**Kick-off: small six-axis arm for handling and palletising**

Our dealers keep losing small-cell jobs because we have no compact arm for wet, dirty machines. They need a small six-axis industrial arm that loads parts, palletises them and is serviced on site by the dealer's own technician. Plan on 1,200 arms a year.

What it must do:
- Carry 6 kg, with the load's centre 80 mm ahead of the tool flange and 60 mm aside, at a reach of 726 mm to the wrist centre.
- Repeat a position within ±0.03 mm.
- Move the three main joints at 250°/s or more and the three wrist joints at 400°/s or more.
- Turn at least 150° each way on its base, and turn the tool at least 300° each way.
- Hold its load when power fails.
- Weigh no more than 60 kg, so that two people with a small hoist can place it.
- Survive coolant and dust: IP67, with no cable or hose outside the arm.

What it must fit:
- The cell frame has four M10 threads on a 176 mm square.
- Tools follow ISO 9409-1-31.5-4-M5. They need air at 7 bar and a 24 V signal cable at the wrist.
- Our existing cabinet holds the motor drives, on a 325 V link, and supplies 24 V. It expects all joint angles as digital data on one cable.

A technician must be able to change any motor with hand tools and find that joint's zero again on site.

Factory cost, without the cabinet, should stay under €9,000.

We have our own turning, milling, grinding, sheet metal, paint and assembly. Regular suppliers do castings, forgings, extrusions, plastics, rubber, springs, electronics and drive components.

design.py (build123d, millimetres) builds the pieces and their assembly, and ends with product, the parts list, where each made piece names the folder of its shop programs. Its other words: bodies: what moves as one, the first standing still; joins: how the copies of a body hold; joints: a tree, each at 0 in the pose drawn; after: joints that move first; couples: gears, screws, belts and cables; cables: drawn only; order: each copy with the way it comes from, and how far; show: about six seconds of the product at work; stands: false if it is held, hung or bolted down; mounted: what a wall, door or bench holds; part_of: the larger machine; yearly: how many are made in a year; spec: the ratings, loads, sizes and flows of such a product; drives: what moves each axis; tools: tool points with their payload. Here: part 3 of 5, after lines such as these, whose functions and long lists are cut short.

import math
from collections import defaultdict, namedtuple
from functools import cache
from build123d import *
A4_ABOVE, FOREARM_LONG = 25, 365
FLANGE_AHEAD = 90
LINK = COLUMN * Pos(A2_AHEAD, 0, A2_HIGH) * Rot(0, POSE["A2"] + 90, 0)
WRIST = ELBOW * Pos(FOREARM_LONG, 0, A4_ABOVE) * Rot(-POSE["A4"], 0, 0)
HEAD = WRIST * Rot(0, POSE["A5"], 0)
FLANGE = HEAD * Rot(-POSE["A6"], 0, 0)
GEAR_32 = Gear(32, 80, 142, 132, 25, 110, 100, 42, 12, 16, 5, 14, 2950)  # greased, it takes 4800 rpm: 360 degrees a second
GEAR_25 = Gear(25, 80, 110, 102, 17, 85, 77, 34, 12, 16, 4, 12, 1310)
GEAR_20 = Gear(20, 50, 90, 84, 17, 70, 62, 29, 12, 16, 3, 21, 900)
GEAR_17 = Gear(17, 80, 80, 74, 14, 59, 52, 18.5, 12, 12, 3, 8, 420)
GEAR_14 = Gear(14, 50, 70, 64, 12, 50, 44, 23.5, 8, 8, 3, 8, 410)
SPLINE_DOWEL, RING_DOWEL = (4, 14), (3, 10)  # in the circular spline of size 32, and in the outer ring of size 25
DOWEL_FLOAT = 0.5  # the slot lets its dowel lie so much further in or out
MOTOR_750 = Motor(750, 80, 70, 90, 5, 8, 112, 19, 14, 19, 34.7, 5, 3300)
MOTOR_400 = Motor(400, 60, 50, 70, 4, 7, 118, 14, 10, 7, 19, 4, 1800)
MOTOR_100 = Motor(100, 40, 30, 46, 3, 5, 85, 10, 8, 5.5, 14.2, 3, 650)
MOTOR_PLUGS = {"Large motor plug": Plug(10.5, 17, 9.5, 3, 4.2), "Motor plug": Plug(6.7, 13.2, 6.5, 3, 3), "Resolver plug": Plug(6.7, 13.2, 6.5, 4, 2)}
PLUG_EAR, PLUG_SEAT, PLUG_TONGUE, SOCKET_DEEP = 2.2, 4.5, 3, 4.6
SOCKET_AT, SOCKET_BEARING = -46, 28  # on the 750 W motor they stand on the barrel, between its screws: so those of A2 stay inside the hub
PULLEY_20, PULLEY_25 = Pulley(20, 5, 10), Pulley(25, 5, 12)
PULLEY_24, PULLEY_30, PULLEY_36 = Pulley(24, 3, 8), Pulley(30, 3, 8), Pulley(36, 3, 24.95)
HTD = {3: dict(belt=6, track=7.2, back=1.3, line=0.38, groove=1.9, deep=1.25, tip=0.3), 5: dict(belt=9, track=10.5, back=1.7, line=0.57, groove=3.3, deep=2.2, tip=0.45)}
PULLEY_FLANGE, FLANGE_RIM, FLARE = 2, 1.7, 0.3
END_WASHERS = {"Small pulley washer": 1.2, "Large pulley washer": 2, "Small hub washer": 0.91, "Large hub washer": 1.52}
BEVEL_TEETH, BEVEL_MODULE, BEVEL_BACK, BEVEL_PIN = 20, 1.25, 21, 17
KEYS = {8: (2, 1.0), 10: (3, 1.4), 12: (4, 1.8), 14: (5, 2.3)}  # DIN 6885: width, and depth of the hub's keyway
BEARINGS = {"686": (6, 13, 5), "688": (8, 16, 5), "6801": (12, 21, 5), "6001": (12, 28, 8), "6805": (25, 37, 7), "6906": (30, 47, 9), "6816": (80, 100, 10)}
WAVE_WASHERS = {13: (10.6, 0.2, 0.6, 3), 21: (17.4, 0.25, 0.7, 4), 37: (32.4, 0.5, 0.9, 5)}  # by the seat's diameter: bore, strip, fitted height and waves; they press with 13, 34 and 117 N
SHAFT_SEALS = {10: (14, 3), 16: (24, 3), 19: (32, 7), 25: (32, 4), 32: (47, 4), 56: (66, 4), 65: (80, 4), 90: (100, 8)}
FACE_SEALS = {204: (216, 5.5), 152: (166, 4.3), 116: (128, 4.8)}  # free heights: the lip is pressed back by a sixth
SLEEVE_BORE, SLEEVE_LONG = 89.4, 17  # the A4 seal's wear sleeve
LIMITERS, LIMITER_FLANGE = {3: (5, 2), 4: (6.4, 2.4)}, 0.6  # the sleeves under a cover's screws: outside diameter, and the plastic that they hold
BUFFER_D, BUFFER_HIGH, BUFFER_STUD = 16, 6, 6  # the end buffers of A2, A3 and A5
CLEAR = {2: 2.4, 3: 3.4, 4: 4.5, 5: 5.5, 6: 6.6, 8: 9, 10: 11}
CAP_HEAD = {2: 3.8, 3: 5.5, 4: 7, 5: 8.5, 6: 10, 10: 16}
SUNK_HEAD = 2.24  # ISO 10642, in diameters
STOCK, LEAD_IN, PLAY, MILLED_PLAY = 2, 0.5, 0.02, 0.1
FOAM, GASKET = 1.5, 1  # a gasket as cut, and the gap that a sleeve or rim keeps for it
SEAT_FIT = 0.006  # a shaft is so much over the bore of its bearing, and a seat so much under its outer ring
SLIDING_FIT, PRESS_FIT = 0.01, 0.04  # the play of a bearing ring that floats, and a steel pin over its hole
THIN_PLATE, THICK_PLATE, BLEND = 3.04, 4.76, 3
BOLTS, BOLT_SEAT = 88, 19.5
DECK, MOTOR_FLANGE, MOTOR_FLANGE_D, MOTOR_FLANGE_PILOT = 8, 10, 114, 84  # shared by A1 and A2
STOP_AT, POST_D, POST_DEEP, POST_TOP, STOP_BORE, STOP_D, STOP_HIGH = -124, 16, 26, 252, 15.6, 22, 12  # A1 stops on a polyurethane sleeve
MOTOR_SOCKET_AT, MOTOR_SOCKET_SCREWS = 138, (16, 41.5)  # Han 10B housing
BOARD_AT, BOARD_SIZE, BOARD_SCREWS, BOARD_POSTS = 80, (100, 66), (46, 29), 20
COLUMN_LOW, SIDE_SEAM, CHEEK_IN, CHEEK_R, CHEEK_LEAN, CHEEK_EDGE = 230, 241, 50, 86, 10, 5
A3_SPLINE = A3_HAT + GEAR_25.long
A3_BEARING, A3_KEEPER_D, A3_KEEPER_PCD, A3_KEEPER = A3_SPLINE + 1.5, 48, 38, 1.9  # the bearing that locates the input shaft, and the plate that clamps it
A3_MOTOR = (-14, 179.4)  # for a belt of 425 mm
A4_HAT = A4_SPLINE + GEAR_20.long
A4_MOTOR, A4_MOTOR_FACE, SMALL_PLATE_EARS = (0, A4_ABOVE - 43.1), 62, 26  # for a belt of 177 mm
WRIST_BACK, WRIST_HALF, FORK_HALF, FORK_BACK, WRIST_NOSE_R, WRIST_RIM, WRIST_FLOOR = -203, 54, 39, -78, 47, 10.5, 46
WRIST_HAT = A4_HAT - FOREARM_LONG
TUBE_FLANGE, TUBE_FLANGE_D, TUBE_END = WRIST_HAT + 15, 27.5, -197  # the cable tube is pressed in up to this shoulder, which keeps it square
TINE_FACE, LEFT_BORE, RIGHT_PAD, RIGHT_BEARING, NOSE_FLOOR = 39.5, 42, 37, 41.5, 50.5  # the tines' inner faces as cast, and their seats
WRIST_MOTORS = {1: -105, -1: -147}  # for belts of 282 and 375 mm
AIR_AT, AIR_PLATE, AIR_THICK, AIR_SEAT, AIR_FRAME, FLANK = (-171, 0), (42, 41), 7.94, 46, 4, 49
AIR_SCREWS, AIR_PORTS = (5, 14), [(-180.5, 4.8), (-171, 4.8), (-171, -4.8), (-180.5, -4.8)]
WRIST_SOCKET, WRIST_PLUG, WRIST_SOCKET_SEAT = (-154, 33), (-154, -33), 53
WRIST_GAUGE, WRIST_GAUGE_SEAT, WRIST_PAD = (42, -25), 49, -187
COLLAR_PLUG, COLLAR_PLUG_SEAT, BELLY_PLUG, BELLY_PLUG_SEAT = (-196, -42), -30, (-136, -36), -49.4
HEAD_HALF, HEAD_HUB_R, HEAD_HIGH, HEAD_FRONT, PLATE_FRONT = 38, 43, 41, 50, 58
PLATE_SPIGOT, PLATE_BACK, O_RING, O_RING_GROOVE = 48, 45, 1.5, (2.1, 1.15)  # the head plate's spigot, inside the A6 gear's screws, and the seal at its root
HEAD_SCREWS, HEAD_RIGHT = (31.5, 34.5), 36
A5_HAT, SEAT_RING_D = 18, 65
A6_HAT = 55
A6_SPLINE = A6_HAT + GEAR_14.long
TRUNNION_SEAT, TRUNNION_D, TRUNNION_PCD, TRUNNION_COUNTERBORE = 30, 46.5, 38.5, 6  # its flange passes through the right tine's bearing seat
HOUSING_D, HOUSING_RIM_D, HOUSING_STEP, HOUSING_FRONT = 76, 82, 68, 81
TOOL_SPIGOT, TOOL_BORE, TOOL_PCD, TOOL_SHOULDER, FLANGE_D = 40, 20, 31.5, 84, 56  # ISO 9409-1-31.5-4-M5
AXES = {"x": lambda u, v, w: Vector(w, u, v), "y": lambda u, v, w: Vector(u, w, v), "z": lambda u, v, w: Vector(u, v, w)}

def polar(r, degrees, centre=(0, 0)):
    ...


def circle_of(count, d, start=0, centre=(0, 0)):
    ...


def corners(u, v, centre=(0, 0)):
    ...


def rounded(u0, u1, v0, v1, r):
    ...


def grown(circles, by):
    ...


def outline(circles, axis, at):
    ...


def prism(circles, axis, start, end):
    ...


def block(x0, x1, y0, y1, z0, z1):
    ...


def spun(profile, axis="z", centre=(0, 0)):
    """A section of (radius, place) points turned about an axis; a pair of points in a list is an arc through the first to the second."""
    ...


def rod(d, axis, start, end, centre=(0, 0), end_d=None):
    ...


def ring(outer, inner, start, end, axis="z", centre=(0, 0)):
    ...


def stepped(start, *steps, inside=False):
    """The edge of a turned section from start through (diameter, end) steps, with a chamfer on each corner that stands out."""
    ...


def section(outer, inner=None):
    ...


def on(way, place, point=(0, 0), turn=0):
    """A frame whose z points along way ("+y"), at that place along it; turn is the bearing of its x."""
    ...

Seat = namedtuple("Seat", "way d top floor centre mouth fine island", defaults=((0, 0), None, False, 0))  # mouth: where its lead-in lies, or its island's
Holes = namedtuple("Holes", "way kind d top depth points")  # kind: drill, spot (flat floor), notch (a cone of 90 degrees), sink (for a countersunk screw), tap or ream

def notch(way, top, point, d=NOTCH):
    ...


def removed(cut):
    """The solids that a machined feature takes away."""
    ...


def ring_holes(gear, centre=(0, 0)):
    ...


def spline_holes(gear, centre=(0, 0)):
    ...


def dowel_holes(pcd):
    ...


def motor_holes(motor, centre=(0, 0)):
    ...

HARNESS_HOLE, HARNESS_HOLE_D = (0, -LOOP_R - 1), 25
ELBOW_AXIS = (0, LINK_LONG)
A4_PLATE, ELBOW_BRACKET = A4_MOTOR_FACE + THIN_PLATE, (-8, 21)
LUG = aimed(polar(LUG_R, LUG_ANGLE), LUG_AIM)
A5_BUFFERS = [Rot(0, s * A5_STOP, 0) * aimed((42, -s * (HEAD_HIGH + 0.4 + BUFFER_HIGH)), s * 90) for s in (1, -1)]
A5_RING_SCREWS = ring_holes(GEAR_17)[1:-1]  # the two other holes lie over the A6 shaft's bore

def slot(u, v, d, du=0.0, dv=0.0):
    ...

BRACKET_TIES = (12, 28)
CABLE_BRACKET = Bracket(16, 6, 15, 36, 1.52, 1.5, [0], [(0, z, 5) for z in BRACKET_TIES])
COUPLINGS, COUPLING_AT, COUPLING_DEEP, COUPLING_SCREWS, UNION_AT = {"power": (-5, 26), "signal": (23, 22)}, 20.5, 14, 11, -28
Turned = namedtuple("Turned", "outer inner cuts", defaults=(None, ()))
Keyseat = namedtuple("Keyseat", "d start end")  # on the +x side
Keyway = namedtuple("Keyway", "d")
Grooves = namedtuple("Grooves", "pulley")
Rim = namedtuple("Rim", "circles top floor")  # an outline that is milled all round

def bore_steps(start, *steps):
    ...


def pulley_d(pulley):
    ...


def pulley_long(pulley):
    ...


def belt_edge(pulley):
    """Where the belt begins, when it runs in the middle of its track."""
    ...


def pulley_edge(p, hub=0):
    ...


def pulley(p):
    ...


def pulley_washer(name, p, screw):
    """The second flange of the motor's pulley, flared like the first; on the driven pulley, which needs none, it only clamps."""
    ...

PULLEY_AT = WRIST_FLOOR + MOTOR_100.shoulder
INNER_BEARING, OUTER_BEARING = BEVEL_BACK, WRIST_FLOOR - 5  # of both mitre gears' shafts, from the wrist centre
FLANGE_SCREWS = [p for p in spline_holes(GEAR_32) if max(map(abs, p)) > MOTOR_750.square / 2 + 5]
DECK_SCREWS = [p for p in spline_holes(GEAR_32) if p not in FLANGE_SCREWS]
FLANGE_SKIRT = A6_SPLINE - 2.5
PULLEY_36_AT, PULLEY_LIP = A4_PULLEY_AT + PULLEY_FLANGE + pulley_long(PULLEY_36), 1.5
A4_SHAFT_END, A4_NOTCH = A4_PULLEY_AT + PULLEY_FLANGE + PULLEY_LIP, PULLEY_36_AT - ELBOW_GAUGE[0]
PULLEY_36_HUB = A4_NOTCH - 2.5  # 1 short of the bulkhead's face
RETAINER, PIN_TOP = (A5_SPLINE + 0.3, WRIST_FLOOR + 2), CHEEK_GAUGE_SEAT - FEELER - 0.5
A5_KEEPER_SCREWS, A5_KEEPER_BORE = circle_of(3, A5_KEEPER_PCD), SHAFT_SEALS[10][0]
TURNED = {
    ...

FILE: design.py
    "Cable tube": Turned([(10, A4_PLATE - FOREARM_LONG), (10, TUBE_FLANGE - 1.5), (TUBE_FLANGE_D / 2, TUBE_FLANGE - 1.5), (TUBE_FLANGE_D / 2, TUBE_FLANGE), (10.02, TUBE_FLANGE), (10.02, TUBE_END)],
                         bore_steps(A4_PLATE - FOREARM_LONG, (17, TUBE_END))),
    "Head plate": Turned(stepped(INNER_BEARING, (24, PLATE_BACK), (PLATE_SPIGOT - PLAY, HEAD_FRONT), (108, PLATE_FRONT)),
                         bore_steps(INNER_BEARING, (16 - SEAT_FIT, INNER_BEARING + 5), (14, OUTER_BEARING), (16 - SEAT_FIT, A6_HAT), (GEAR_14.ring, PLATE_FRONT)),
                         [Rim(rounded(-HEAD_HALF, HEAD_HALF, -HEAD_HIGH, HEAD_HIGH, 7), PLATE_FRONT + 1, HEAD_FRONT - 0.2),
                          Holes("+z", "drill", CLEAR[4], PLATE_FRONT, PLATE_FRONT - HEAD_FRONT + 0.05, corners(*HEAD_SCREWS)),
                          Holes("+z", "drill", CLEAR[3], A6_HAT, A6_HAT - HEAD_FRONT + 0.5, ring_holes(GEAR_14))]),
    "Output housing": Turned([(HOUSING_D / 2 - 0.5, PLATE_FRONT + 0.2), (HOUSING_D / 2, PLATE_FRONT + 0.7), (HOUSING_D / 2, HOUSING_STEP), (HOUSING_RIM_D / 2 - 0.6, HOUSING_STEP + 0.8), (HOUSING_RIM_D / 2, HOUSING_STEP + 1.6),
                              (HOUSING_RIM_D / 2, HOUSING_FRONT - 3.5), (HOUSING_RIM_D / 2 - 3.5, HOUSING_FRONT)],
                             bore_steps(PLATE_FRONT + 0.2, (GEAR_14.ring, A6_HAT + GEAR_14.ring_long), (FLANGE_D + 1, HOUSING_FRONT - 4), (FLANGE_D + 10, HOUSING_FRONT)),
                             [Holes("-z", "tap", 3, A6_HAT + GEAR_14.ring_long, 6, ring_holes(GEAR_14))]),
    "Tool flange": Turned(stepped(FLANGE_SKIRT, (FLANGE_D, TOOL_SHOULDER), (TOOL_SPIGOT - 0.01, FLANGE_AHEAD)), None,
                          [Seat("-z", GEAR_14.spline, FLANGE_SKIRT - 1, A6_SPLINE, mouth=FLANGE_SKIRT, fine=True), Holes("-z", "spot", 16, A6_SPLINE, 2.5, [(0, 0)]),
                           Seat("+z", TOOL_BORE, FLANGE_AHEAD + 1, TOOL_SHOULDER, mouth=FLANGE_AHEAD, fine=True),
                           Holes("+z", "spot", 5.9, FLANGE_AHEAD, FLANGE_AHEAD - TOOL_SHOULDER + 3.1, spline_holes(GEAR_14)), Holes("+z", "drill", CLEAR[3], TOOL_SHOULDER - 3.1, 3, spline_holes(GEAR_14)),
                           Holes("+z", "tap", 5, FLANGE_AHEAD, 7.5, circle_of(8, TOOL_PCD, 90)[1:]), Holes("+z", "ream", 5, FLANGE_AHEAD, 6, [(0, TOOL_PCD / 2)]),
                           notch("+z", TOOL_SHOULDER, (0, 1 - FLANGE_D / 2))]),
    "Pulley 20": pulley(PULLEY_20), "Pulley 25": pulley(PULLEY_25), "Pulley 24": pulley(PULLEY_24), "Pulley 30": pulley(PULLEY_30),
    "Pulley 36": Turned(pulley_edge(PULLEY_36, -PULLEY_36_HUB), bore_steps(PULLEY_36_HUB, (26.6, -6), (PULLEY_36.bore, pulley_long(PULLEY_36) - PULLEY_LIP), (22, pulley_long(PULLEY_36))),
                        [Grooves(PULLEY_36), notch("+x", pulley_d(PULLEY_36) / 2 + FLANGE_RIM, (0, A4_NOTCH))]),
    "Small pulley washer": pulley_washer("Small pulley washer", PULLEY_24, 3), "Large pulley washer": pulley_washer("Large pulley washer", PULLEY_20, 4),
}


def key_outline(d, start, end):
    r = KEYS[d][0] / 2
    return [(0, start + r, r), (0, end - r, r)]


def keyseat_floor(d):
    return d / 2 - 0.6 * KEYS[d][0]


def groove_outline(p):
    h = HTD[p.pitch]
    r, tip, outside = h["groove"] / 2, h["tip"], pulley_d(p) / 2
    side = r + tip + 0.05
    crest = math.sqrt((outside - tip) ** 2 - side ** 2)
    return [(outside - h["deep"] + r, 0, r), (crest, -side, -tip), (outside + 2.5, -side, r + 0.2), (outside + 2.5, side, r + 0.2), (crest, side, -tip)]


def keyway(d, start, end):
    return block(0, d / 2 + KEYS[d][1], -KEYS[d][0] / 2, KEYS[d][0] / 2, start, end)


def turned_piece(turned):
    with BuildPart() as piece:
        with BuildSketch(Plane.XZ):
            Polygon(*dict.fromkeys(section(turned.outer, turned.inner)), align=None)
        revolve(axis=Axis.Z)
        for cut in turned.cuts:
            if isinstance(cut, Keyseat):
                add(prism(key_outline(*cut), "x", keyseat_floor(cut.d), cut.d / 2 + 0.5), mode=Mode.SUBTRACT)
            elif isinstance(cut, Keyway):
                add(keyway(cut.d, -1, 20), mode=Mode.SUBTRACT)
            elif isinstance(cut, Grooves):
                groove = prism(groove_outline(cut.pulley), "z", PULLEY_FLANGE, 20)
                with PolarLocations(0, cut.pulley.teeth):
                    add(groove, mode=Mode.SUBTRACT)
            elif isinstance(cut, Rim):
                add(prism(grown(cut.circles, 30), "z", cut.floor, cut.top) - prism(cut.circles, "z", cut.floor, cut.top), mode=Mode.SUBTRACT)
            else:
                add(removed(cut), mode=Mode.SUBTRACT)
    return piece.part


def make_motor_flange():
    return turned_piece(TURNED["Motor flange"])


def make_a3_input_shaft():
    return turned_piece(TURNED["A3 input shaft"])


def make_a5_input_shaft():
    return turned_piece(TURNED["A5 input shaft"])


def make_a6_cross_shaft():
    return turned_piece(TURNED["A6 cross shaft"])


def make_a6_input_shaft():
    return turned_piece(TURNED["A6 input shaft"])


def make_spacer():
    return turned_piece(TURNED["Spacer"])


def make_trunnion():
    return turned_piece(TURNED["Trunnion"])


def make_a3_spacer():
    return turned_piece(TURNED["A3 spacer"])


def make_a5_seat_ring():
    return turned_piece(TURNED["A5 seat ring"])


def make_bearing_retainer():
    return turned_piece(TURNED["Bearing retainer"])


def make_a5_bearing_keeper():
    return turned_piece(TURNED["A5 bearing keeper"])


def make_stop_post():
    return turned_piece(TURNED["Stop post"])


def make_reference_pin():
    return turned_piece(TURNED["Reference pin"])


def make_small_pulley_washer():
    return turned_piece(TURNED["Small pulley washer"])


def make_large_pulley_washer():
    return turned_piece(TURNED["Large pulley washer"])


def make_cable_tube():
    return turned_piece(TURNED["Cable tube"])


def make_head_plate():
    return turned_piece(TURNED["Head plate"])


def make_output_housing():
    return turned_piece(TURNED["Output housing"])


def make_tool_flange():
    return turned_piece(TURNED["Tool flange"])


def make_pulley_20():
    return turned_piece(TURNED["Pulley 20"])


def make_pulley_24():
    return turned_piece(TURNED["Pulley 24"])


def make_pulley_25():
    return turned_piece(TURNED["Pulley 25"])


def make_pulley_30():
    return turned_piece(TURNED["Pulley 30"])


def make_pulley_36():
    return turned_piece(TURNED["Pulley 36"])


# ---------------------------------------------------------------- bought parts, to their sizes
def revolved(profile, *cuts):
    with BuildPart() as part:
        add(spun(profile))
        for cut in cuts:
            add(cut, mode=Mode.SUBTRACT)
    return part.part


def hexagon(across, start, end):
    return Solid.extrude(Face(Wire.make_polygon([(*p, start) for p in circle_of(6, across / math.cos(math.radians(30)))])), (0, 0, end - start))


SOCKET_KEY = {2: 1.5, 3: 2.5, 4: 3, 5: 4, 6: 5, 10: 8}
BUTTON_HEAD = {3: (5.7, 1.65, 2), 4: (7.6, 2.2, 2.5), 5: (9.5, 2.75, 3)}


def shank(d, long):
    return [(0, -long), (0.38 * d, -long), (d / 2, 0.12 * d - long), (d / 2, 0)]


def make_cap_screw(d, long):
    r = CAP_HEAD[d] / 2
    return revolved(shank(d, long) + [(r, 0), (r, 0.9 * d), (0.9 * r, d), (0, d)], hexagon(SOCKET_KEY[d], 0.45 * d, d))


def make_button_screw(d, long):
    head, high, key = BUTTON_HEAD[d]
    return revolved(shank(d, long) + [(head / 2, 0), (head / 2, 0.15 * high), [(0.38 * head, 0.66 * high), (0.21 * head, high)], (0, high)], hexagon(key, 0.4 * high, high))


def make_sunk_screw(d, long):
    head = SUNK_HEAD * d / 2
    return revolved(shank(d, long)[:-1] + [(d / 2, d / 2 - head), (head, 0), (0, 0)], hexagon(BUTTON_HEAD[d][2], -0.4 * d, 0))


SPLINE_SCREW, CAPTIVE_WASHER = 18, (7, 0.5)


def make_washer_screw():
    """Its origin is under the washer."""
    d, thick = CAPTIVE_WASHER
    with BuildPart() as screw:
        add([make_cap_screw(3, SPLINE_SCREW).moved(Pos(0, 0, thick)), rod(d, "z", 0, thick)])
    return screw.part


def make_dowel(d, long):
    return revolved([(0, 0), (0.4 * d, 0), (d / 2, 0.1 * d), (d / 2, long - 0.1 * d), (0.4 * d, long), (0, long)])


def key_shape(d, start, end):
    return prism(key_outline(d, start, end), "x", keyseat_floor(d), keyseat_floor(d) + KEYS[d][0])


def make_key(d, long):
    with BuildPart() as key:
        add(key_shape(d, 0, long))
    return key.part


def make_bearing_ring(number, outer):
    """Seals and balls are drawn with the outer ring: the seals lie under its faces, and the balls are a ridge with end play in the inner ring's groove."""
    bore, d, wide = BEARINGS[number]
    split, lip, sunk, play = (bore + 0.32 * (d - bore)) / 2, (d - 0.32 * (d - bore)) / 2, 0.2 * outer, 0.1 * outer
    race = [(split, sunk), (split, 0.3 * wide + play), [(split - 0.07 * (d - bore) + play, 0.5 * wide), (split, 0.7 * wide - play)], (split, wide - sunk)]
    return revolved(race + ([(lip, wide - sunk), (lip, wide), (d / 2, wide), (d / 2, 0), (lip, 0), (lip, sunk)] if outer else [(bore / 2, wide), (bore / 2, 0)]))


def make_wave_washer(seat):
    """It is drawn 0.3 higher than it sits."""
    bore, strip, high, waves = WAVE_WASHERS[seat]
    rise = lambda degrees: (high + 0.3 - strip) * (1 - math.cos(math.radians(waves * degrees))) / 2
    across = lambda a: Wire.make_polygon([(*polar(d / 2, a), rise(a) + up) for d, up in ((bore, 0), (seat - 0.4, 0), (seat - 0.4, strip), (bore, strip))])
    with BuildPart() as washer:
        add([Solid.make_loft([across(360 / waves * (k + (step + 2) / 8)) for step in range(9)]) for k in range(waves)])
    return washer.part


def make_wear_sleeve():
    return revolved([(SLEEVE_BORE / 2, 0), (45, 0), (45, SLEEVE_LONG), (SLEEVE_BORE / 2, SLEEVE_LONG)])


def make_shaft_seal(bore):
    d, wide = SHAFT_SEALS[bore]
    r, o, wall = bore / 2, d / 2, min(1.3, (d - bore) / 8)
    return revolved([(o, 0), (o, wide), (r + 0.6 * wall, wide), (r, 0.45 * wide), (r, 0.3 * wide), (r + wall, 0.25 * wide), (r + 1.5 * wall, wide - wall), (o - wall, wide - wall), (o - wall, 0)])


def make_face_seal(bore):
    d, high = FACE_SEALS[bore]
    r, o = bore / 2, d / 2
    return revolved([(r, 0), (o, 0), (o, 3), (o - 0.3, high), (o - 1.6, high), (o - 2, 2.4), (r, 2.4)])


def make_o_ring(bore):
    with BuildPart() as o_ring:
        Torus((bore + O_RING) / 2, O_RING / 2)
    return o_ring.part


def race(gear):
    """Radius and half height of the crossed roller race, and where its middle lies."""
    return gear.spline / 2 + 0.06 * gear.size + 0.5, 0.085 * gear.size, gear.ring_long / 2 + 1.5


def cup_r(gear):
    return 1.27 * gear.size


def generator_wide(gear):
    return round(0.36 * gear.size + 2)


def o_ring_bore(gear):
    return 2 * round(race(gear)[0]) + 2


def dowel_seats(d, pcd, start, end):
    """The hole that places a ring, and the slot that keeps it from turning."""
    hole_at, slot_at = dowel_holes(pcd)
    return [rod(d + SLIDING_FIT, "z", start, end, hole_at), prism(slot(*slot_at, d + SLIDING_FIT, du=DOWEL_FLOAT), "z", start, end)]


def make_flexspline(gear):
    """The outer ring of the bearing with the hat and its thin toothed cup."""
    (r, v, z), o, cup = race(gear), (gear.ring - PLAY) / 2, cup_r(gear)
    g = o_ring_bore(gear) / 2 + 0.75
    groove = [(g - 1.05, 0), (g - 1.05, 1.2), (g + 1.05, 1.2), (g + 1.05, 0)] * (gear.size >= 25)
    lip = gear.spline / 2 + 1.5
    return revolved([(lip, 0), *groove, (o - 0.4, 0), (o, 0.4), (o, gear.ring_long), (r, gear.ring_long), (r, z + v), (r + v, z), (r, z - v), (r, 2.3), (cup, 2.3), (cup, gear.long - 1),
                     (cup - 0.8, gear.long - 1), (cup - 0.8, 1.5), (lip, 1.5)], [rod(CLEAR[gear.screw], "z", -1, gear.long, p) for p in ring_holes(gear)],
                    *dowel_seats(RING_DOWEL[0], gear.ring_pcd, -1, 6) * (gear is GEAR_25))


def spline_thread(gear):
    return 2 * gear.screw + 1


def make_circular_spline(gear):
    """The inner ring of the bearing with its crossed rollers and the rigid toothed ring."""
    (r, v, z), o, cup = race(gear), (gear.spline - PLAY) / 2, cup_r(gear)
    r, teeth = r - 0.03, gear.long - generator_wide(gear) - 1
    return revolved([(cup + 1, 3.3), (r, 3.3), (r, z - v), (r + v, z), (r, z + v), (r, gear.ring_long - 0.2), (o, gear.ring_long - 0.2), (o, gear.long - 0.4), (o - 0.4, gear.long),
                     (cup + 0.04, gear.long), (cup + 0.04, teeth), (cup + 1, teeth)], [rod(gear.screw, "z", gear.long - spline_thread(gear), gear.long, p) for p in spline_holes(gear)],
                    *dowel_seats(SPLINE_DOWEL[0], gear.spline_pcd, gear.long - 7, gear.long) * (gear is GEAR_32))


HUB_32 = 25  # from the hat to the hub of the largest wave generator


def make_wave_generator(gear):
    """The plug with its thin ball bearing. In the two small sizes its hub reaches back through the hat to the shaft's bearing.

    In size 32, which sits on the motor's shaft, an Oldham coupling between hub and plug lets it centre itself in the gear.
    """
    hub_from = {GEAR_17: -0.5, GEAR_14: WRIST_FLOOR - A6_HAT}.get(gear)
    o, wide, bore = cup_r(gear) - 0.84, generator_wide(gear), gear.bore / 2
    z1, ball = gear.long - 1, 0.11 * gear.size
    z0 = z1 - wide
    hub = bore + 0.12 * gear.size + 0.8
    rim = [(o - 2.2 * ball, z0 + 0.3 * wide), (o - 2.2 * ball, z0), (o - 1.5 * ball, z0), (o - 1.5 * ball, z0 + 1), (o - 0.4 * ball, z0 + 1), (o - 0.4 * ball, z0), (o, z0), (o, z1),
           (o - 0.4 * ball, z1), (o - 0.4 * ball, z1 - 1), (o - 1.5 * ball, z1 - 1), (o - 1.5 * ball, z1)]
    if gear is GEAR_20:  # on a hollow shaft, which reaches from its seal in the wrist to the pulley
        front, back, end = -13, gear.long + 1, A4_HAT - A4_SHAFT_END
        return revolved([(bore, front), (12, front), (12.5, front + 0.7), (12.5, -1), (14.2, -1), (14.2, z0 + 0.3 * wide), *rim, (14.2, z1), (14.2, back), (12.5, back),
                         (12.5, end - 0.7), (12, end), (bore, end)])
    back = [(bore, hub_from), (5.25, hub_from), (5.25, z0 - 2), (hub, z0 - 2)] if hub_from is not None else [(bore, z0), (hub, z0)]
    if gear is GEAR_32:
        back = [(bore, HUB_32), (hub, HUB_32)]
    if gear is GEAR_17:  # a lip on the hub's end bears on the small bearing's inner ring
        back[:1] = [(bore, hub_from + 1), (3.05, hub_from + 1), (3.05, hub_from)]
    return revolved([*back, (hub, z0 + 0.3 * wide), *rim, (bore, z1)], keyway(gear.bore, z0 - 2 if gear is GEAR_17 else -20, gear.long))


def motor_stations(motor):
    """Where the winding, the brake and the resolver end, behind the flange's face."""
    return -0.62 * motor.long, -0.84 * motor.long, -motor.long


def make_motor_stator(motor):
    r, (z, _, _), s, gap = motor.square / 2, motor_stations(motor), motor.collar / 2 + 0.03, 0.28 * motor.square
    r -= 0.3 * (motor.square == 40)
    with BuildPart() as stator:
        add(spun([(s, 2.5), ((motor.spigot - PLAY) / 2, 2.5), ((motor.spigot - PLAY) / 2, 0), (r - 1, 0), (r - 1, -motor.flange), (r, -motor.flange), (r, z), (s, z), (s, z + 5), (r - 3, z + 5), (r - 3, z + 11), (gap, z + 11),
                  (gap, -motor.flange - 7), (r - 3, -motor.flange - 7), (r - 3, -motor.flange - 1), (s, -motor.flange - 1)]))
        half = motor.square / 2
        add(prism(rounded(-half, half, -half, half, 0.2 * motor.square - 3), "z", -motor.flange, 0) - rod(motor.spigot - 4, "z", -20, 1))
        add([rod(CLEAR[motor.screw], "z", -motor.flange - 1, 1, p) for p in motor_holes(motor)], mode=Mode.SUBTRACT)
        if motor is MOTOR_750:
            add([frame * plug_block(MOTOR_PLUGS[name], -SOCKET_DEEP - 3, 0, foot=3) for name, frame in motor_sockets(motor)])
            add(socket_hollows(motor), mode=Mode.SUBTRACT)
    return stator.part


def make_motor_brake(motor):
    r, (z0, z1, _), s = motor.square / 2 - 0.6, motor_stations(motor), motor.collar / 2 + 0.5
    return revolved([(s, z0), (r, z0), (r, z1), (s, z1), (s, z0 - 8), (r - 4, z0 - 8), (r - 4, z0 - 4), (s, z0 - 4)])


def motor_sockets(motor):
    """The names of its two plugs, and their frames: at the screw, on the face where they mate, with z out of the socket, which looks backward."""
    for name, side in (("Motor plug" if motor.square == 40 else "Large motor plug", 1), ("Resolver plug", -1)):
        plug, r = MOTOR_PLUGS[name], motor.square / 2
        if motor is MOTOR_750:
            yield name, Rot(0, 0, side * SOCKET_BEARING) * on("-z", SOCKET_AT, (r + 0.5 + plug.thick / 2, plug.wide / 2 - PLUG_EAR))
        else:  # side by side at the resolver, within the flange's square
            yield name, on("-z", motor_stations(motor)[1] - SOCKET_DEEP, (r - 0.7 - plug.thick / 2, side * (PLUG_EAR + 0.1)), 90 + 90 * side)


def plug_block(plug, start, end, foot=0):
    return block(-plug.thick / 2 - foot, plug.thick / 2, -PLUG_EAR, plug.wide - PLUG_EAR, start, end)


def contact_middle(plug):
    return (plug.wide - 0.7) / 2


def plug_tongue(plug, more=0.0):
    """Its one round corner is the key."""
    half, y0, y1 = plug.pitch / 2 + 1.05 + more, PLUG_EAR - more, plug.wide - PLUG_EAR - 0.7 + more
    return prism(rounded(-half, half, y0, y1, 0.3)[1:] + [(half - 1.2, y1 - 1.2, 1.2)], "z", -PLUG_TONGUE - more, 0)


def socket_hollows(motor):
    return [frame * hollow for name, frame in motor_sockets(motor) for hollow in (plug_tongue(MOTOR_PLUGS[name], 0.05), rod(2, "z", 0.2 - SOCKET_DEEP, 0))]


def make_motor_resolver(motor):
    r, (_, z0, z1), s = 0.31 * motor.square, motor_stations(motor), motor.collar / 2 + 2.5
    with BuildPart() as resolver:
        add(spun([(s, z0), (r, z0), (r, z1 + 1), (r - 1, z1), (0, z1), (0, z1 + 2), (s, z1 + 2)]))
        if motor is not MOTOR_750:
            power, signal = [MOTOR_PLUGS[name].wide + 0.1 for name, _ in motor_sockets(motor)]
            add(block(0.7 * r, motor.square / 2 - 0.7, -signal, power, z0 - SOCKET_DEEP, z0))
            add(socket_hollows(motor), mode=Mode.SUBTRACT)
    return resolver.part


def make_motor_plug(name):
    p = MOTOR_PLUGS[name]
    with BuildPart() as plug:
        add([plug_block(p, 0, p.high), plug_tongue(p)])
        add([block(-p.thick, p.thick, -PLUG_EAR, PLUG_EAR, PLUG_SEAT, p.high), rod(CLEAR[2], "z", -1, p.high)], mode=Mode.SUBTRACT)
        with Locations((0, contact_middle(p), -PLUG_TONGUE)), GridLocations(p.pitch, p.pitch, 2, p.columns):
            Cylinder(0.2 * p.pitch, 2 * PLUG_TONGUE - 1, mode=Mode.SUBTRACT)
    return plug.part


def make_motor_rotor(motor):
    (z0, z1, z2), c, drum, s = motor_stations(motor), motor.collar / 2, 0.28 * motor.square - 0.5, (motor.shaft - PLAY) / 2
    disc = motor.square / 2 - 5.5
    with BuildPart() as rotor:
        add(spun([(0, motor.tip), (s - 0.4, motor.tip), (s, motor.tip - 0.4), (s, motor.shoulder), (c, motor.shoulder), (c, -motor.flange - 1.1), (c + 2, -motor.flange - 1.1), (c + 2, -motor.flange - 7), (drum, -motor.flange - 7),
                  (drum, z0 + 11), (c + 2, z0 + 11), (c + 2, z0 + 5.1), (c, z0 + 5.1), (c, z0 - 4.3), (disc, z0 - 4.3), (disc, z0 - 7.7), (c, z0 - 7.7), (c, z1 - 2), (c + 2, z1 - 2), (c + 2, z2 + 4), (0, z2 + 4)]))
        add(key_shape(motor.shaft, motor.shoulder + 0.4, motor.tip - 0.6) - block(0, 20, -5, 5, 0, 40).split(Plane.YZ.offset(motor.shaft / 2 + KEYS[motor.shaft][1] - 0.1)))
        add(rod(motor.end_screw, "z", motor.tip - 2.2 * motor.end_screw, motor.tip), mode=Mode.SUBTRACT)
    return rotor.part


BELTS = {"A3": (PULLEY_20, PULLEY_25, math.dist(A3_MOTOR, ELBOW_AXIS)), "A4": (PULLEY_24, PULLEY_36, A4_ABOVE - A4_MOTOR[1]),
         "A5": (PULLEY_24, PULLEY_24, -WRIST_MOTORS[1]), "A6": (PULLEY_24, PULLEY_30, -WRIST_MOTORS[-1])}


def make_belt(axis):  # its teeth are left off
    driver, driven, apart = BELTS[axis]
    h = HTD[driver.pitch]
    run = [(0, 0, pulley_d(driver) / 2), (apart, 0, pulley_d(driven) / 2)]
    with BuildPart() as belt:
        extrude(Face(outline(grown(run, h["back"]), "z", 0), [outline(run, "z", 0)]), h["belt"], dir=(0, 0, 1))
    return belt.part

def make_mitre_gear():
    """Its cone has the apex at the origin; a gap lies on +x."""
    m, cone = BEVEL_MODULE, BEVEL_MODULE * BEVEL_TEETH / math.sqrt(2)
    pitch_r, toe = cone, 0.7
    at = lambda h, f=1.0: ((cone + h) * f / math.sqrt(2), (cone - h) * f / math.sqrt(2))

    def gap(f):
        base, points = pitch_r * math.cos(math.radians(20)), []
        involute = lambda r: math.tan(a := math.acos(min(base / r, 1))) - a
        for h in (-1.25 * m, -0.8 * m, -0.4 * m, 0, 0.4 * m, 0.8 * m, 1.2 * m):
            half = ((math.pi * m / 4 + 0.05) / pitch_r + involute(pitch_r + h) - involute(pitch_r)) * math.sqrt(2)
            points.append((half, *at(h, f)))
        return Wire.make_polygon([(r * math.cos(a), s * r * math.sin(a), z) for s in (1, -1) for a, r, z in points[::s]])

    root, cutter = at(-1.6 * m), Solid.make_loft([gap(toe - 0.1), gap(1.1)], True)
    with BuildPart() as gear:
        add(spun([(4, at(-1.6 * m, toe)[1]), at(-1.6 * m, toe), at(m, toe), at(m), root, (8, root[1]), (8, BEVEL_BACK - 1), (5.25, BEVEL_BACK - 1), (5.25, BEVEL_BACK), (4, BEVEL_BACK)]))
        with PolarLocations(0, BEVEL_TEETH):
            add(cutter, mode=Mode.SUBTRACT)
        add(rod(2, "x", -9, 9, (0, BEVEL_PIN)), mode=Mode.SUBTRACT)
    return gear.part


def make_stud_part(thread, stud, *body):
    """A small round part that is screwed in by its stud: body is its section above the seat."""
    return revolved(shank(thread, stud) + list(body) + [(0, body[-1][1])])


def make_gauge(feeler):
    """Under its cap is the fine thread for the probe."""
    with BuildPart() as gauge:
        add(make_stud_part(6, 6, (5, 0), (5, 4), (4.2, 4), (4.2, 5), (4.8, 5), (4.8, 9), (3.8, 10)))
        add(spun([(0, -feeler), (1.25, 2 - feeler), (1.25, -6), (0, -6)]))
    return gauge.part


def make_stop_buffer():
    bore, r = STOP_BORE / 2, STOP_D / 2
    return revolved([(bore, 0), (r, 0), (r, STOP_HIGH - 1), (r - 1, STOP_HIGH), (bore, STOP_HIGH)])


def make_end_buffer():
    return make_stud_part(5, BUFFER_STUD, (BUFFER_D / 2, 0), (BUFFER_D / 2, BUFFER_HIGH - 1), (BUFFER_D / 2 - 1, BUFFER_HIGH))


def limiter_long(size):
    return GASKET + LIMITERS[size][1]


def make_limiter(size):
    """It stands on the casting and takes the screw's load; its flange holds the cover down on the foam."""
    bore, r, flange, long = CLEAR[size] / 2, LIMITERS[size][0] / 2 + 0.03, CAP_HEAD[size] / 2 + 0.5, limiter_long(size)
    return revolved([(bore, 0), (r, 0), (r, long), (flange, long), (flange, long + LIMITER_FLANGE), (bore, long + LIMITER_FLANGE)])


LUG_THICK, LUG_BARREL, LUG_HIGH, TOOTHED_WASHER = 0.8, 8.5, 11, 0.9


def make_earth_lug():
    with BuildPart() as lug:
        add([prism([(0, 0, 5), (LUG_BARREL, 0, 2.4)], "z", 0, LUG_THICK), rod(4.4, "z", 0, LUG_HIGH, (LUG_BARREL, 0))])
        add(rod(5.3, "z", -1, 2), mode=Mode.SUBTRACT)
    return lug.part


def make_toothed_washer():
    with BuildPart() as washer:
        add(ring(10, 5.3, 0, TOOTHED_WASHER))
        add([rod(1.8, "z", -1, 2, p) for p in circle_of(8, 9.6)], mode=Mode.SUBTRACT)
    return washer.part


# The middle and the radius of the bundle on a cable bracket: the main harness, and the forearm's loom
BUNDLES, TIE_WIDE, TIE_THICK = {"Cable tie": (2, 20, 10.6), "Small cable tie": (4.4, 20, 8.2)}, 3.6, 1.1


def make_cable_tie(name):
    x, z, r = BUNDLES[name]
    loop = [(x, z, r), (CABLE_BRACKET.foot - 0.8, BRACKET_TIES[0] + 1.6, 0.8), (CABLE_BRACKET.foot - 0.8, BRACKET_TIES[1] - 1.6, 0.8)]
    with BuildPart() as tie:
        add([prism(grown(loop, TIE_THICK), "y", -TIE_WIDE / 2, TIE_WIDE / 2), block(x - 3, x + 3, -3, 3, z + r - 1, z + r + 4.5)])
        add(prism(loop, "y", -4, 4), mode=Mode.SUBTRACT)
    return tie.part


def make_foundation_bolt():  # what lies in the cell's frame is left off
    return make_cap_screw(10, BOLT_SEAT + 2)


def make_washer(d):
    bore = {5: 5.3, 10: 10.5}[d]
    return revolved([(bore / 2, 0), (d, 0), (d, d / 5), (bore / 2, d / 5)])


def make_nut():
    with BuildPart() as nut:
        add(hexagon(8, 0, 4.7))
        add(rod(5, "z", 0, 4.7), mode=Mode.SUBTRACT)
    return nut.part


# No cable fits another's M12 socket: their codings differ. Each: its coding, its poles, and the bearings of its keyways.
CODINGS = {"Round socket": ("A", 8, [45]), "Data socket": ("B", 5, [135]), "Probe socket": ("D", 4, [45, 180])}


def make_round_socket(name):
    _, poles, keyways = CODINGS[name]
    with BuildPart() as socket:
        add(make_stud_part(12, 11, (7, 0), (7, 12), (6, 13)))
        add(hexagon(17, 0, 4))
        add([ring(11, 8.2, 6, 14), *[rod(1.6, "z", 6, 14, polar(3.9, bearing)) for bearing in keyways]], mode=Mode.SUBTRACT)
        add([rod(1, "z", 7, 14, p) for p in circle_of(poles - (poles > 4), 4.6) + [(0, 0)] * (poles > 4)], mode=Mode.SUBTRACT)
    return socket.part


# A coupling's socket passes up through the bracket, on whose underside it has its origin; the plug's latch catches in a window of its shroud.
COUPLING_BACK, SHROUD, SHROUD_WALL, COUPLING_TOP, CATCH = -10, (5, 13), 1.2, 25, (7, 9.5)


def coupling_outline(kind, inset=0.0):
    """Its one round corner is the key."""
    x, y = COUPLINGS[kind][1] / 2 - inset, COUPLING_DEEP / 2 - inset
    return rounded(-x, x, -y, y, 1)[1:] + [(x - 3, y - 3, 3)]


def make_coupling_socket(kind):
    with BuildPart() as socket:
        add([prism(coupling_outline(kind), "z", COUPLING_BACK, SHROUD[1]), prism(rounded(-5, 5, -COUPLING_SCREWS - 3.4, COUPLING_SCREWS + 3.4, 3), "z", -2, 0)])
        add([prism(coupling_outline(kind, SHROUD_WALL), "z", *SHROUD), block(-2.7, 2.7, -COUPLING_DEEP, -2, *CATCH)], mode=Mode.SUBTRACT)
        add([rod(CLEAR[3], "z", -3, 1, (0, s * COUPLING_SCREWS)) for s in (1, -1)], mode=Mode.SUBTRACT)
    return socket.part


def make_coupling_plug(kind):
    y, (low, catch) = -COUPLING_DEEP / 2, CATCH
    with BuildPart() as plug:
        add([prism(coupling_outline(kind, SHROUD_WALL + 0.1), "z", SHROUD[0] + 0.2, SHROUD[1]), prism(coupling_outline(kind), "z", SHROUD[1], COUPLING_TOP)])
        with BuildSketch(Plane.YZ):
            Polygon((y + 1, COUPLING_TOP), (y - 1.6, COUPLING_TOP), (y - 1.6, low), (y - 0.4, low), (y + 0.6, catch - 0.5), (y + 0.6, catch - 0.05), (y - 0.4, catch - 0.05),
                    (y - 0.4, COUPLING_TOP - 2), (y + 1, COUPLING_TOP - 2), align=None)
        extrude(amount=2.5, both=True)
    return plug.part


def make_blanking_plug():
    return revolved(shank(12, 9) + [(10.2, 0), (10.2, 3), (8.5, 5), (7.5, 10), (6.5, 11), (0, 11)], hexagon(5, 7, 11))


AIR_STUD, UNION_STUD = 3.5, 20


def make_port_plug():
    return revolved(shank(5, AIR_STUD) + [(3.8, 0), (3.8, 1.6), (3.3, 2), (0, 2)], hexagon(2.5, 0.2, 2))


def make_air_fitting():
    with BuildPart() as fitting:
        add(make_stud_part(5, AIR_STUD, (3.9, 0), (3.9, 13), (4.2, 13), (4.2, 14.5)))
        add(hexagon(7.9, 0, 4))
        add([rod(2.4, "z", -AIR_STUD, 3), rod(4, "z", 3, 15)], mode=Mode.SUBTRACT)
    return fitting.part


def make_air_union():
    with BuildPart() as union:
        add([make_stud_part(12, UNION_STUD, (5, 0), (5, 9), (5.4, 9), (5.4, 11)), hexagon(14, 0, 5)])
        add([rod(4, "z", -UNION_STUD, 12 - UNION_STUD), rod(3, "z", -UNION_STUD, 11), rod(4, "z", -1, 11)], mode=Mode.SUBTRACT)
    return union.part


def make_cable_bush():
    """Its bore is 0.5 under the bundle that it grips."""
    return revolved([(7.5, -10), (8.1, -10), (8.5, -9), (8.5, 0), (11, 0), (11, 2), (8.2, 2), (6.75, 0), (6.75, -8)])


def make_column_bush():
    r, bore, long = HARNESS_HOLE_D / 2, BUNDLES["Cable tie"][2], SIDE_SEAM - COLUMN_LOW
    return revolved([(r, 0), (r, long), (r - 0.3, long), [(bore + 0.4, long - 0.6), (bore, long - 2)], (bore, 2), [(bore + 0.4, 0.6), (r - 0.3, 0)]])


SHIM = A3_BEARING - A3_SPLINE + 1  # from the wave generator to the bearing


def make_shim():
    return revolved([(6.05, 0), (8.5, 0), (8.5, SHIM), (6.05, SHIM)])


SOCKET_SEAL = rounded(-19.5, 19.5, -35.5, 35.5, 5)  # its middle line, between the connector plate's window and the screws


def socket_band(wide, start, end):
    return prism(grown(SOCKET_SEAL, wide / 2), "z", start, end) - prism(grown(SOCKET_SEAL, -wide / 2), "z", start, end)


def make_motor_socket_seal():
    with BuildPart() as seal:
        add(socket_band(O_RING, O_RING_GROOVE[1] - O_RING, O_RING_GROOVE[1]))
    return seal.part


def make_motor_socket():
    u, v = MOTOR_SOCKET_SCREWS
    with BuildPart() as socket:
        add(prism(rounded(-21.5, 21.5, -46.5, 46.5, 4), "z", 0, 4))
        add([prism(rounded(-21.5, 21.5, -36, 36, 5), "z", 4, 28), prism(rounded(-17, 17, -32, 32, 3), "z", -14, 0)])
        add(prism(rounded(-17.5, 17.5, -32, 32, 3), "z", 16, 28), mode=Mode.SUBTRACT)
        add([rod(2.6, "z", 8, 16, (5 * a - 12.5, 8 * b - 24)) for a in range(6) for b in range(7)], mode=Mode.SUBTRACT)
        add([rod(CLEAR[4], "z", -1, 5, p) for p in corners(u, v)], mode=Mode.SUBTRACT)
        add(socket_band(O_RING_GROOVE[0], -1, O_RING_GROOVE[1]), mode=Mode.SUBTRACT)
        add([rod(5, "x", -25, 25, (s * 18, 20)) - block(-21, 21, -40, 40, 0, 30) for s in (1, -1)])
    return socket.part


def make_board_post():
    with BuildPart() as post:
        add([hexagon(5.5, 0, BOARD_POSTS), rod(3, "z", -4, 0)])
        add(rod(3, "z", BOARD_POSTS - 7, BOARD_POSTS), mode=Mode.SUBTRACT)
    return post.part


# ---------------------------------------------------------------- where each copy stands, in the order of assembly
PLACES, JOINS = defaultdict(list), []
BODIES = defaultdict(list, base=[])
CLEAR_OF_ALL = 260


def where(frame, *point):
    return list((frame * Pos(*point)).position)


def toward(frame, way):
    return list(Vector(where(frame, *AXES[way[1]](0, 0, int(way[0] + "1")))) - frame.position)


def moves(frame, *legs):
    return [list(Vector(toward(frame, way)) * far) for way, far in legs]


def fit(name, body, *places):
    """Sets copies of a piece on a body, and gives their names."""
    names = [f"{name}-{len(PLACES[name]) + k + 1}" for k in range(len(places))]
    PLACES[name] += places
    BODIES[body] += names
    return names


def put(names, frame, way="+z", travel=CLEAR_OF_ALL):
    return {"put": names, "from": toward(frame, way), "travel": travel}


def first(name, body, place):
    return {"put": fit(name, body, place)}


def add_on(name, body, place, way="+z", pressed_into=None):
    """A piece that comes along an axis of its own."""
    names = fit(name, body, place)
    JOINS.extend([[names[0], pressed_into, "press"]] if pressed_into else [])
    return put(names, place, way)


def group(name, steps, frame, way):
    return [{"group": name, "steps": steps}, put(["@" + name], frame, way)]


def screwed(name, body, frame, way, seat, points):
    return put(fit(name, body, *[frame * on(way, seat, p) for p in points]), frame, way)


def last(name):
    return f"{name}-{len(PLACES[name])}"


def bearing(number, place, way, housing, shaft):
    """housing and shaft: the body and the copy that each ring is pressed to; a ring that floats has no copy."""
    rings = fit(f"Bearing {number} outer ring", housing[0], place) + fit(f"Bearing {number} inner ring", shaft[0], place)
    JOINS.extend([copy, seat, "press"] for copy, (_, seat) in zip(rings, (housing, shaft)) if seat)
    return put(rings, place, way)


def wave_washer(seat, body, ring_face):
    """It lies behind the outer ring that floats, and takes up the shaft's end play."""
    return add_on(f"Wave washer {seat}", body, along(ring_face, -WAVE_WASHERS[seat][2] - 0.15))


def track(axis, body, place, casting):
    JOINS.append([f"{axis} track ring-{len(PLACES[f'{axis} track ring']) + 1}", casting, "glue"])
    return add_on(f"{axis} track ring", body, place)


def buffers(body, frame, places):
    return [add_on("End buffer", body, frame * place) | {"travel": 12} for place in places]


def earthed(name, body, place, turns, screw):
    """A toothed washer on bare metal, a ring lug for each lead, and their screw."""
    lugs = [along(place, TOOTHED_WASHER + k * LUG_THICK) * Rot(0, 0, turn) for k, turn in enumerate(turns)]
    PLUGS[name] = [(body, lug * Pos(LUG_BARREL, 0, LUG_HIGH) * Rot(0, -90, 0)) for lug in lugs]
    return [add_on("Toothed washer", body, place), *[add_on("Earth lug", body, lug) for lug in lugs], add_on(screw, body, along(lugs[-1], LUG_THICK))]


def key(shaft_name, body, place, which):
    seat = [cut for cut in TURNED[shaft_name].cuts if isinstance(cut, Keyseat)][which]
    return add_on(f"Key {KEYS[seat.d][0]}x{seat.end - seat.start:.0f}", body, place * Pos(0, 0, seat.start), "+x", last(shaft_name)) | {"travel": 8}


def reducer(gear, place, hat, spline, wave, spline_place=None):
    """hat, spline and wave: the bodies that carry its three parts; without wave, the wave generator comes later, on its shaft."""
    turned = spline_place or place
    parts = fit(f"Flexspline {gear.size}", hat, place) + fit(f"Circular spline {gear.size}", spline, turned) + (fit(f"Wave generator {gear.size}", wave, turned) if wave else [])
    seal = [add_on(f"O-ring {gear.size}", hat, place * Pos(0, 0, 0.45))] if gear.size >= 25 else []
    return seal + [put(parts, place)]


def ring_screws(gear, body, place, long):
    return screwed(f"Screw M{gear.screw}x{long}", body, place, "+z", gear.ring_long, ring_holes(gear))


def motor_parts(axis, motor, body, place, plugs):
    """plugs: the bearing, about the shaft, at which its sockets stand."""
    case = place * Rot(0, 0, plugs)
    CASES[axis] = motor, body, case
    return [fit(f"{part} {motor.watts} W", body, case)[0] for part in ("Stator", "Brake", "Resolver")] + fit(f"Rotor {motor.watts} W", f"{axis} rotor", place)


def motor_plugs(axis, outlet, path=None):
    """A motor's two plugs and their screws. outlet: where the leads leave them, as ordered; path: the moves of each plug, in its own frame, if it can't come straight."""
    motor, body, case = CASES[axis]
    steps, seats, PLUGS[axis] = [], [], []
    for (name, socket), side in zip(motor_sockets(motor), (1, -1)):
        p, place = MOTOR_PLUGS[name], case * socket
        lead = {"end": Pos(0, p.wide - PLUG_EAR, p.high / 2) * Rot(0, 0, 90), "back": Pos(0, contact_middle(p), p.high) * Rot(0, -90, 0),
                "side": Pos(-side * p.thick / 2, contact_middle(p), p.high / 2) * Rot(0, 0, 90 + 90 * side)}[outlet]
        PLUGS[axis].append((body, place * lead))
        steps.append({"put": fit(name, body, place), "path": moves(place, *path(side))} if path else add_on(name, body, place))
        seats.append(along(place, PLUG_SEAT))
    return steps + [put(fit("Screw M2x8", body, *seats), seats[0])]


def shaft_end(body, place, washer, screw):
    return [add_on(washer, body, place), add_on(screw, body, along(place, END_WASHERS[washer]))]


def spline_dowels(body, casting, place):
    """They are pressed into the bare casting, with the anvil on the spline's seat; place is the motor's face."""
    return [add_on("Dowel 4x14", body, place * Pos(*p, MOTOR_FLANGE), "-z", casting) for p in dowel_holes(GEAR_32.spline_pcd)]


def direct_drive(axis, body, place, plugs):
    """The 750 W motor, its flange and the keyed wave generator go in and out as one; place is the motor's face."""
    rotor, hat = f"{axis} rotor", MOTOR_FLANGE + DECK + GEAR_32.long
    cartridge = [first("Motor flange", body, place),
                 add_on("Shaft seal 19", body, place * on("-z", MOTOR_FLANGE + 6), "-z", last("Motor flange")),
                 put(motor_parts(axis, MOTOR_750, body, place, plugs), place, "-z"),
                 screwed("Screw M5x16", body, place, "-z", -MOTOR_750.flange, motor_holes(MOTOR_750)),
                 add_on("Wave generator 32", rotor, place * on("-z", hat), "-z"),
                 *shaft_end(rotor, along(place, hat - HUB_32), "Large hub washer", "Screw M5x10")]
    return [screwed("Screw M5x16", body, place, "-z", MOTOR_FLANGE, DECK_SCREWS),
            *group(f"{axis} motor", cartridge, place, "-z"),
            screwed("Screw M5x20", body, place, "-z", 5.5, FLANGE_SCREWS)]


def plate_motor(axis, motor, body, place, plugs, plate, plate_turn, pulley_name):
    return [{"put": motor_parts(axis, motor, body, place, plugs)}, add_on(plate, body, place * Rot(0, 0, plate_turn)),
            screwed("Screw M4x12" if motor is MOTOR_400 else "Screw M3x8", body, place, "-z", -motor.flange, motor_holes(motor)),
            add_on(pulley_name, f"{axis} rotor", place * Pos(0, 0, motor.shoulder))]


def pulley_end(body, place, p):
    """The washer that is the pulley's second flange, and its screw."""
    washer, screw = ("Large pulley washer", "Button screw M4x8") if p.pitch == 5 else ("Small pulley washer", "Button screw M3x6")
    return shaft_end(body, along(place, pulley_long(p)), washer, screw)


def mitre(body, place, shaft):
    return [add_on("Mitre gear", body, place, "-z"), add_on("Pin 2x16", body, place * on("+x", -8, (0, BEVEL_PIN)), "+z", shaft) | {"travel": 30}]


def bracket(name, body, place, path=None):
    """A cable bracket and its screw; its tie comes once the cables are laid."""
    copy = fit("Cable bracket", body, place)
    BRACKETS[name] = body, place, copy[0]
    return [{"put": copy, "path": path} if path else put(copy, place), add_on("Button screw M4x6", body, along(place, CABLE_BRACKET.sheet))]


def tied(name, size="Cable tie"):
    body, place, copy = BRACKETS[name]
    tie = fit(size, body, place)
    JOINS.append([tie[0], copy, "tie"])
    return {"put": tie, "in_place": "tied"}


def sleeved(name, body, frame, way, casting, size, long, points):
    """A cover with a sleeve pressed in for each of its screws; casting is the face that they stand on."""
    steps = [first(name, body, frame), screwed(f"Limiter M{size}", body, frame, way, casting, points)]
    JOINS.extend([sleeve, last(name), "press"] for sleeve in steps[1]["put"])
    seat = casting + int(way[0] + "1") * (limiter_long(size) + LIMITER_FLANGE)
    return [*group(name.lower(), steps, frame, way), screwed(f"Screw M{size}x{long}", body, frame, way, seat, points)]


def cover(name, gasket, body, frame, side, face, size, long, points):
    way = "+y" if side > 0 else "-y"
    return [put(fit(gasket, body, frame * on("-y", side * face + FOAM * (side > 0))), frame, way), *sleeved(name, body, frame, way, side * face, size, long, points)]


PLUGS, CASES, BRACKETS = {}, {}, {}
A6_AXIS, CROSS_AXIS, A5_AXIS = HEAD * on("+x", 0), HEAD * on("-y", 0, turn=180 / BEVEL_TEETH), WRIST * on("+y", 0)
A3_AXIS = LINK * on("+y", 0, ELBOW_AXIS)


def along(frame, by):
    return frame * Pos(0, 0, by)


def a6_cartridge():
    plate, shaft, flange = ("head", "Head plate-1"), ("A6 input", "A6 input shaft-1"), FLANGE * on("+x", 0)
    return [first("Head plate", "head", A6_AXIS),
            bearing("688", along(A6_AXIS, INNER_BEARING), "-z", plate, shaft),
            add_on("A6 input shaft", "A6 input", A6_AXIS),
            bearing("688", along(A6_AXIS, OUTER_BEARING), "+z", plate, shaft),
            *mitre("A6 input", A6_AXIS, shaft[1]),
            key("A6 input shaft", "A6 input", A6_AXIS, 0),
            *reducer(GEAR_14, along(A6_AXIS, A6_HAT), "head", "flange", "A6 input"),
            *shaft_end("A6 input", along(A6_AXIS, A6_SPLINE - 1), "Small hub washer", "Button screw M3x6"),
            add_on("Output housing", "head", A6_AXIS),
            screwed("Screw M3x22", "head", A6_AXIS, "-z", HEAD_FRONT, ring_holes(GEAR_14)),
            add_on("Shaft seal 56", "head", along(A6_AXIS, HOUSING_FRONT - 4), "+z", "Output housing-1"),
            add_on("Tool flange", "flange", flange),
            screwed("Screw M3x8", "flange", flange, "+z", TOOL_SHOULDER - 3.1, spline_holes(GEAR_14))]


def tilting_head():
    hat = HEAD * on("+y", A5_HAT)
    return [first("Head", "head", HEAD),
            add_on("Head O-ring", "head", along(A6_AXIS, HEAD_FRONT - O_RING_GROOVE[1] / 2)),
            *group("A6 cartridge", a6_cartridge(), HEAD, "+x"),
            screwed("Painted screw M4x16", "head", HEAD, "+x", PLATE_FRONT, corners(*HEAD_SCREWS)),
            wave_washer(13, "head", along(hat, -5.5)),
            *reducer(GEAR_17, hat, "head", "wrist", None, along(A5_AXIS, A5_HAT)),
            screwed("Button screw M3x20", "head", hat, "+z", GEAR_17.ring_long, A5_RING_SCREWS),
            add_on("A5 seat ring", "wrist", A5_AXIS),
            add_on("Shaft seal 65", "head", HEAD * on("+y", HEAD_HALF - SHAFT_SEALS[65][1]), "+z", "Head-1")]


def a5_cartridge():
    """Both bearings are pressed on by their inner rings, on the bench. The whole then slides through the left tine into the gear, and the small bearing into its seat."""
    retainer, shaft = ("wrist", "Bearing retainer-1"), ("A5 input", "A5 input shaft-1")
    return [first("Bearing retainer", "wrist", A5_AXIS),
            bearing("688", along(A5_AXIS, OUTER_BEARING), "-z", retainer, shaft),
            add_on("A5 bearing keeper", "wrist", A5_AXIS, "-z"),
            screwed("Sunk screw M3x8", "wrist", A5_AXIS, "-z", RETAINER[0], A5_KEEPER_SCREWS),
            add_on("Shaft seal 10", "wrist", along(A5_AXIS, RETAINER[0]), "-z", "A5 bearing keeper-1"),
            add_on("A5 input shaft", "A5 input", A5_AXIS, "-z"),
            key("A5 input shaft", "A5 input", A5_AXIS, 0),
            add_on("Wave generator 17", "A5 input", along(A5_AXIS, A5_HAT), "-z"),
            bearing("686", HEAD * on("+y", A5_HAT - 5.5), "-z", ("head", None), shaft)]


def trunnion():
    housing, shaft = ("head", "Trunnion-1"), ("A6 cross", "A6 cross shaft-1")
    return [first("Trunnion", "head", HEAD * on("-y", 0)),
            bearing("688", along(CROSS_AXIS, INNER_BEARING), "-z", housing, shaft),
            add_on("A6 cross shaft", "A6 cross", CROSS_AXIS),
            bearing("688", along(CROSS_AXIS, OUTER_BEARING), "+z", housing, shaft),
            *mitre("A6 cross", CROSS_AXIS, shaft[1])]


def wrist_belt(axis, side, shaft_name, shaft_body, shaft, driven, plug_path=None):
    way, x = "+y" if side > 0 else "-y", WRIST_MOTORS[side]
    motor = WRIST * on(way, side * WRIST_FLOOR, (x, 0))
    return [add_on("Spacer", shaft_body, along(shaft, WRIST_FLOOR)),
            key(shaft_name, shaft_body, shaft, -1),
            add_on(f"Pulley {driven.teeth}", shaft_body, along(shaft, PULLEY_AT)),
            *group(f"{axis} motor", plate_motor(axis, MOTOR_100, "wrist", motor, 180, "Small motor plate", 90, "Pulley 24"), WRIST, way),
            screwed("Screw M3x8", "wrist", motor, "+z", THIN_PLATE, [(0, s * SMALL_PLATE_EARS) for s in (1, -1)]),
            *motor_plugs(axis, "end", plug_path),
            add_on(f"{axis} belt", "wrist", along(motor, MOTOR_100.shoulder + belt_edge(driven))),
            *pulley_end(f"{axis} rotor", along(motor, MOTOR_100.shoulder), PULLEY_24),
            *pulley_end(shaft_body, along(shaft, PULLEY_AT), driven)]


def in_line_wrist():
    hat, body, air = WRIST * on("-x", WRIST_HAT), ("wrist", "Wrist body-1"), WRIST * on("+y", AIR_SEAT, AIR_AT)
    ports = [(u - AIR_AT[0], v) for u, v in AIR_PORTS]
    JOINS.append(["Cable bush-1", "Cable tube-1", "press"])  # it is slit, and grips the harness so that A4's twist doesn't reach the plugs
    return [first("Wrist body", "wrist", WRIST),
            add_on("Cable tube", "wrist", WRIST * on("+x", 0), "-z", body[1]),
            screwed("Round socket", "wrist", WRIST, "+y", WRIST_SOCKET_SEAT, [WRIST_SOCKET]),
            # The forearm's loom is laid now, in the empty body: its bare contacts go back through the tube, and the motors' plugs and the hose hang out of their windows.
            {"put": fit("Cable bush", "wrist", WRIST * on("+x", TUBE_END)), "path": moves(WRIST, ("+x", WRIST_MOTORS[-1] - TUBE_END + 4), ("-y", 120))},
            add_on("Shaft seal 25", "wrist", WRIST * on("+x", WRIST_HAT + 9), "-z", body[1]),
            add_on("Wear sleeve", "wrist", WRIST * on("-x", WRIST_BACK), "+z", body[1]),
            *buffers("wrist", WRIST, A5_BUFFERS),
            *group("tilting head", tilting_head(), WRIST, "+x"),
            *group("A5 cartridge", a5_cartridge(), WRIST, "+y"),
            screwed("Screw M3x16", "wrist", WRIST, "+y", RETAINER[1], spline_holes(GEAR_17)),
            *group("trunnion", trunnion(), WRIST, "-y"),
            screwed("Screw M3x10", "head", HEAD, "-y", 3.2 - HEAD_RIGHT, circle_of(4, TRUNNION_PCD, 45)),
            add_on("Shaft seal 32", "wrist", WRIST * on("-y", -RIGHT_PAD - 0.2), "+z", body[1]),
            bearing("6906", WRIST * on("-y", -RIGHT_BEARING), "+z", ("wrist", None), ("head", "Trunnion-1")),
            *wrist_belt("A5", 1, "A5 input shaft", "A5 input", A5_AXIS, PULLEY_24),
            *wrist_belt("A6", -1, "A6 cross shaft", "A6 cross", CROSS_AXIS, PULLEY_30, lambda side: [("+z", PLUG_TONGUE + 0.3), ("-x" if side > 0 else "+x", 8), ("-y", 6), ("+z", 60)]),
            *group("air plate", [first("Air plate", "wrist", air), screwed("Port plug", "wrist", air, "+z", AIR_THICK, ports),
                                 screwed("Air fitting", "wrist", air, "-z", 0, ports[:1])], WRIST, "+y"),
            screwed("Button screw M3x12", "wrist", air, "+z", AIR_THICK, corners(*AIR_SCREWS)),
            screwed("Blanking plug", "wrist", WRIST, "+y", WRIST_SOCKET_SEAT, [WRIST_PLUG]),
            screwed("Gauge cartridge", "wrist", WRIST, "+y", WRIST_GAUGE_SEAT, [WRIST_GAUGE]),
            add_on("Gauge cartridge", "wrist", WRIST * LUG),
            screwed("Screw M4x6", "wrist", WRIST, "-y", COLLAR_PLUG_SEAT, [COLLAR_PLUG]),
            screwed("Screw M4x8", "wrist", WRIST, "-z", BELLY_PLUG_SEAT, [BELLY_PLUG]),
            wave_washer(37, "wrist", along(hat, -8)),
            *reducer(GEAR_20, hat, "wrist", "elbow", None),
            ring_screws(GEAR_20, "wrist", hat, 25)]
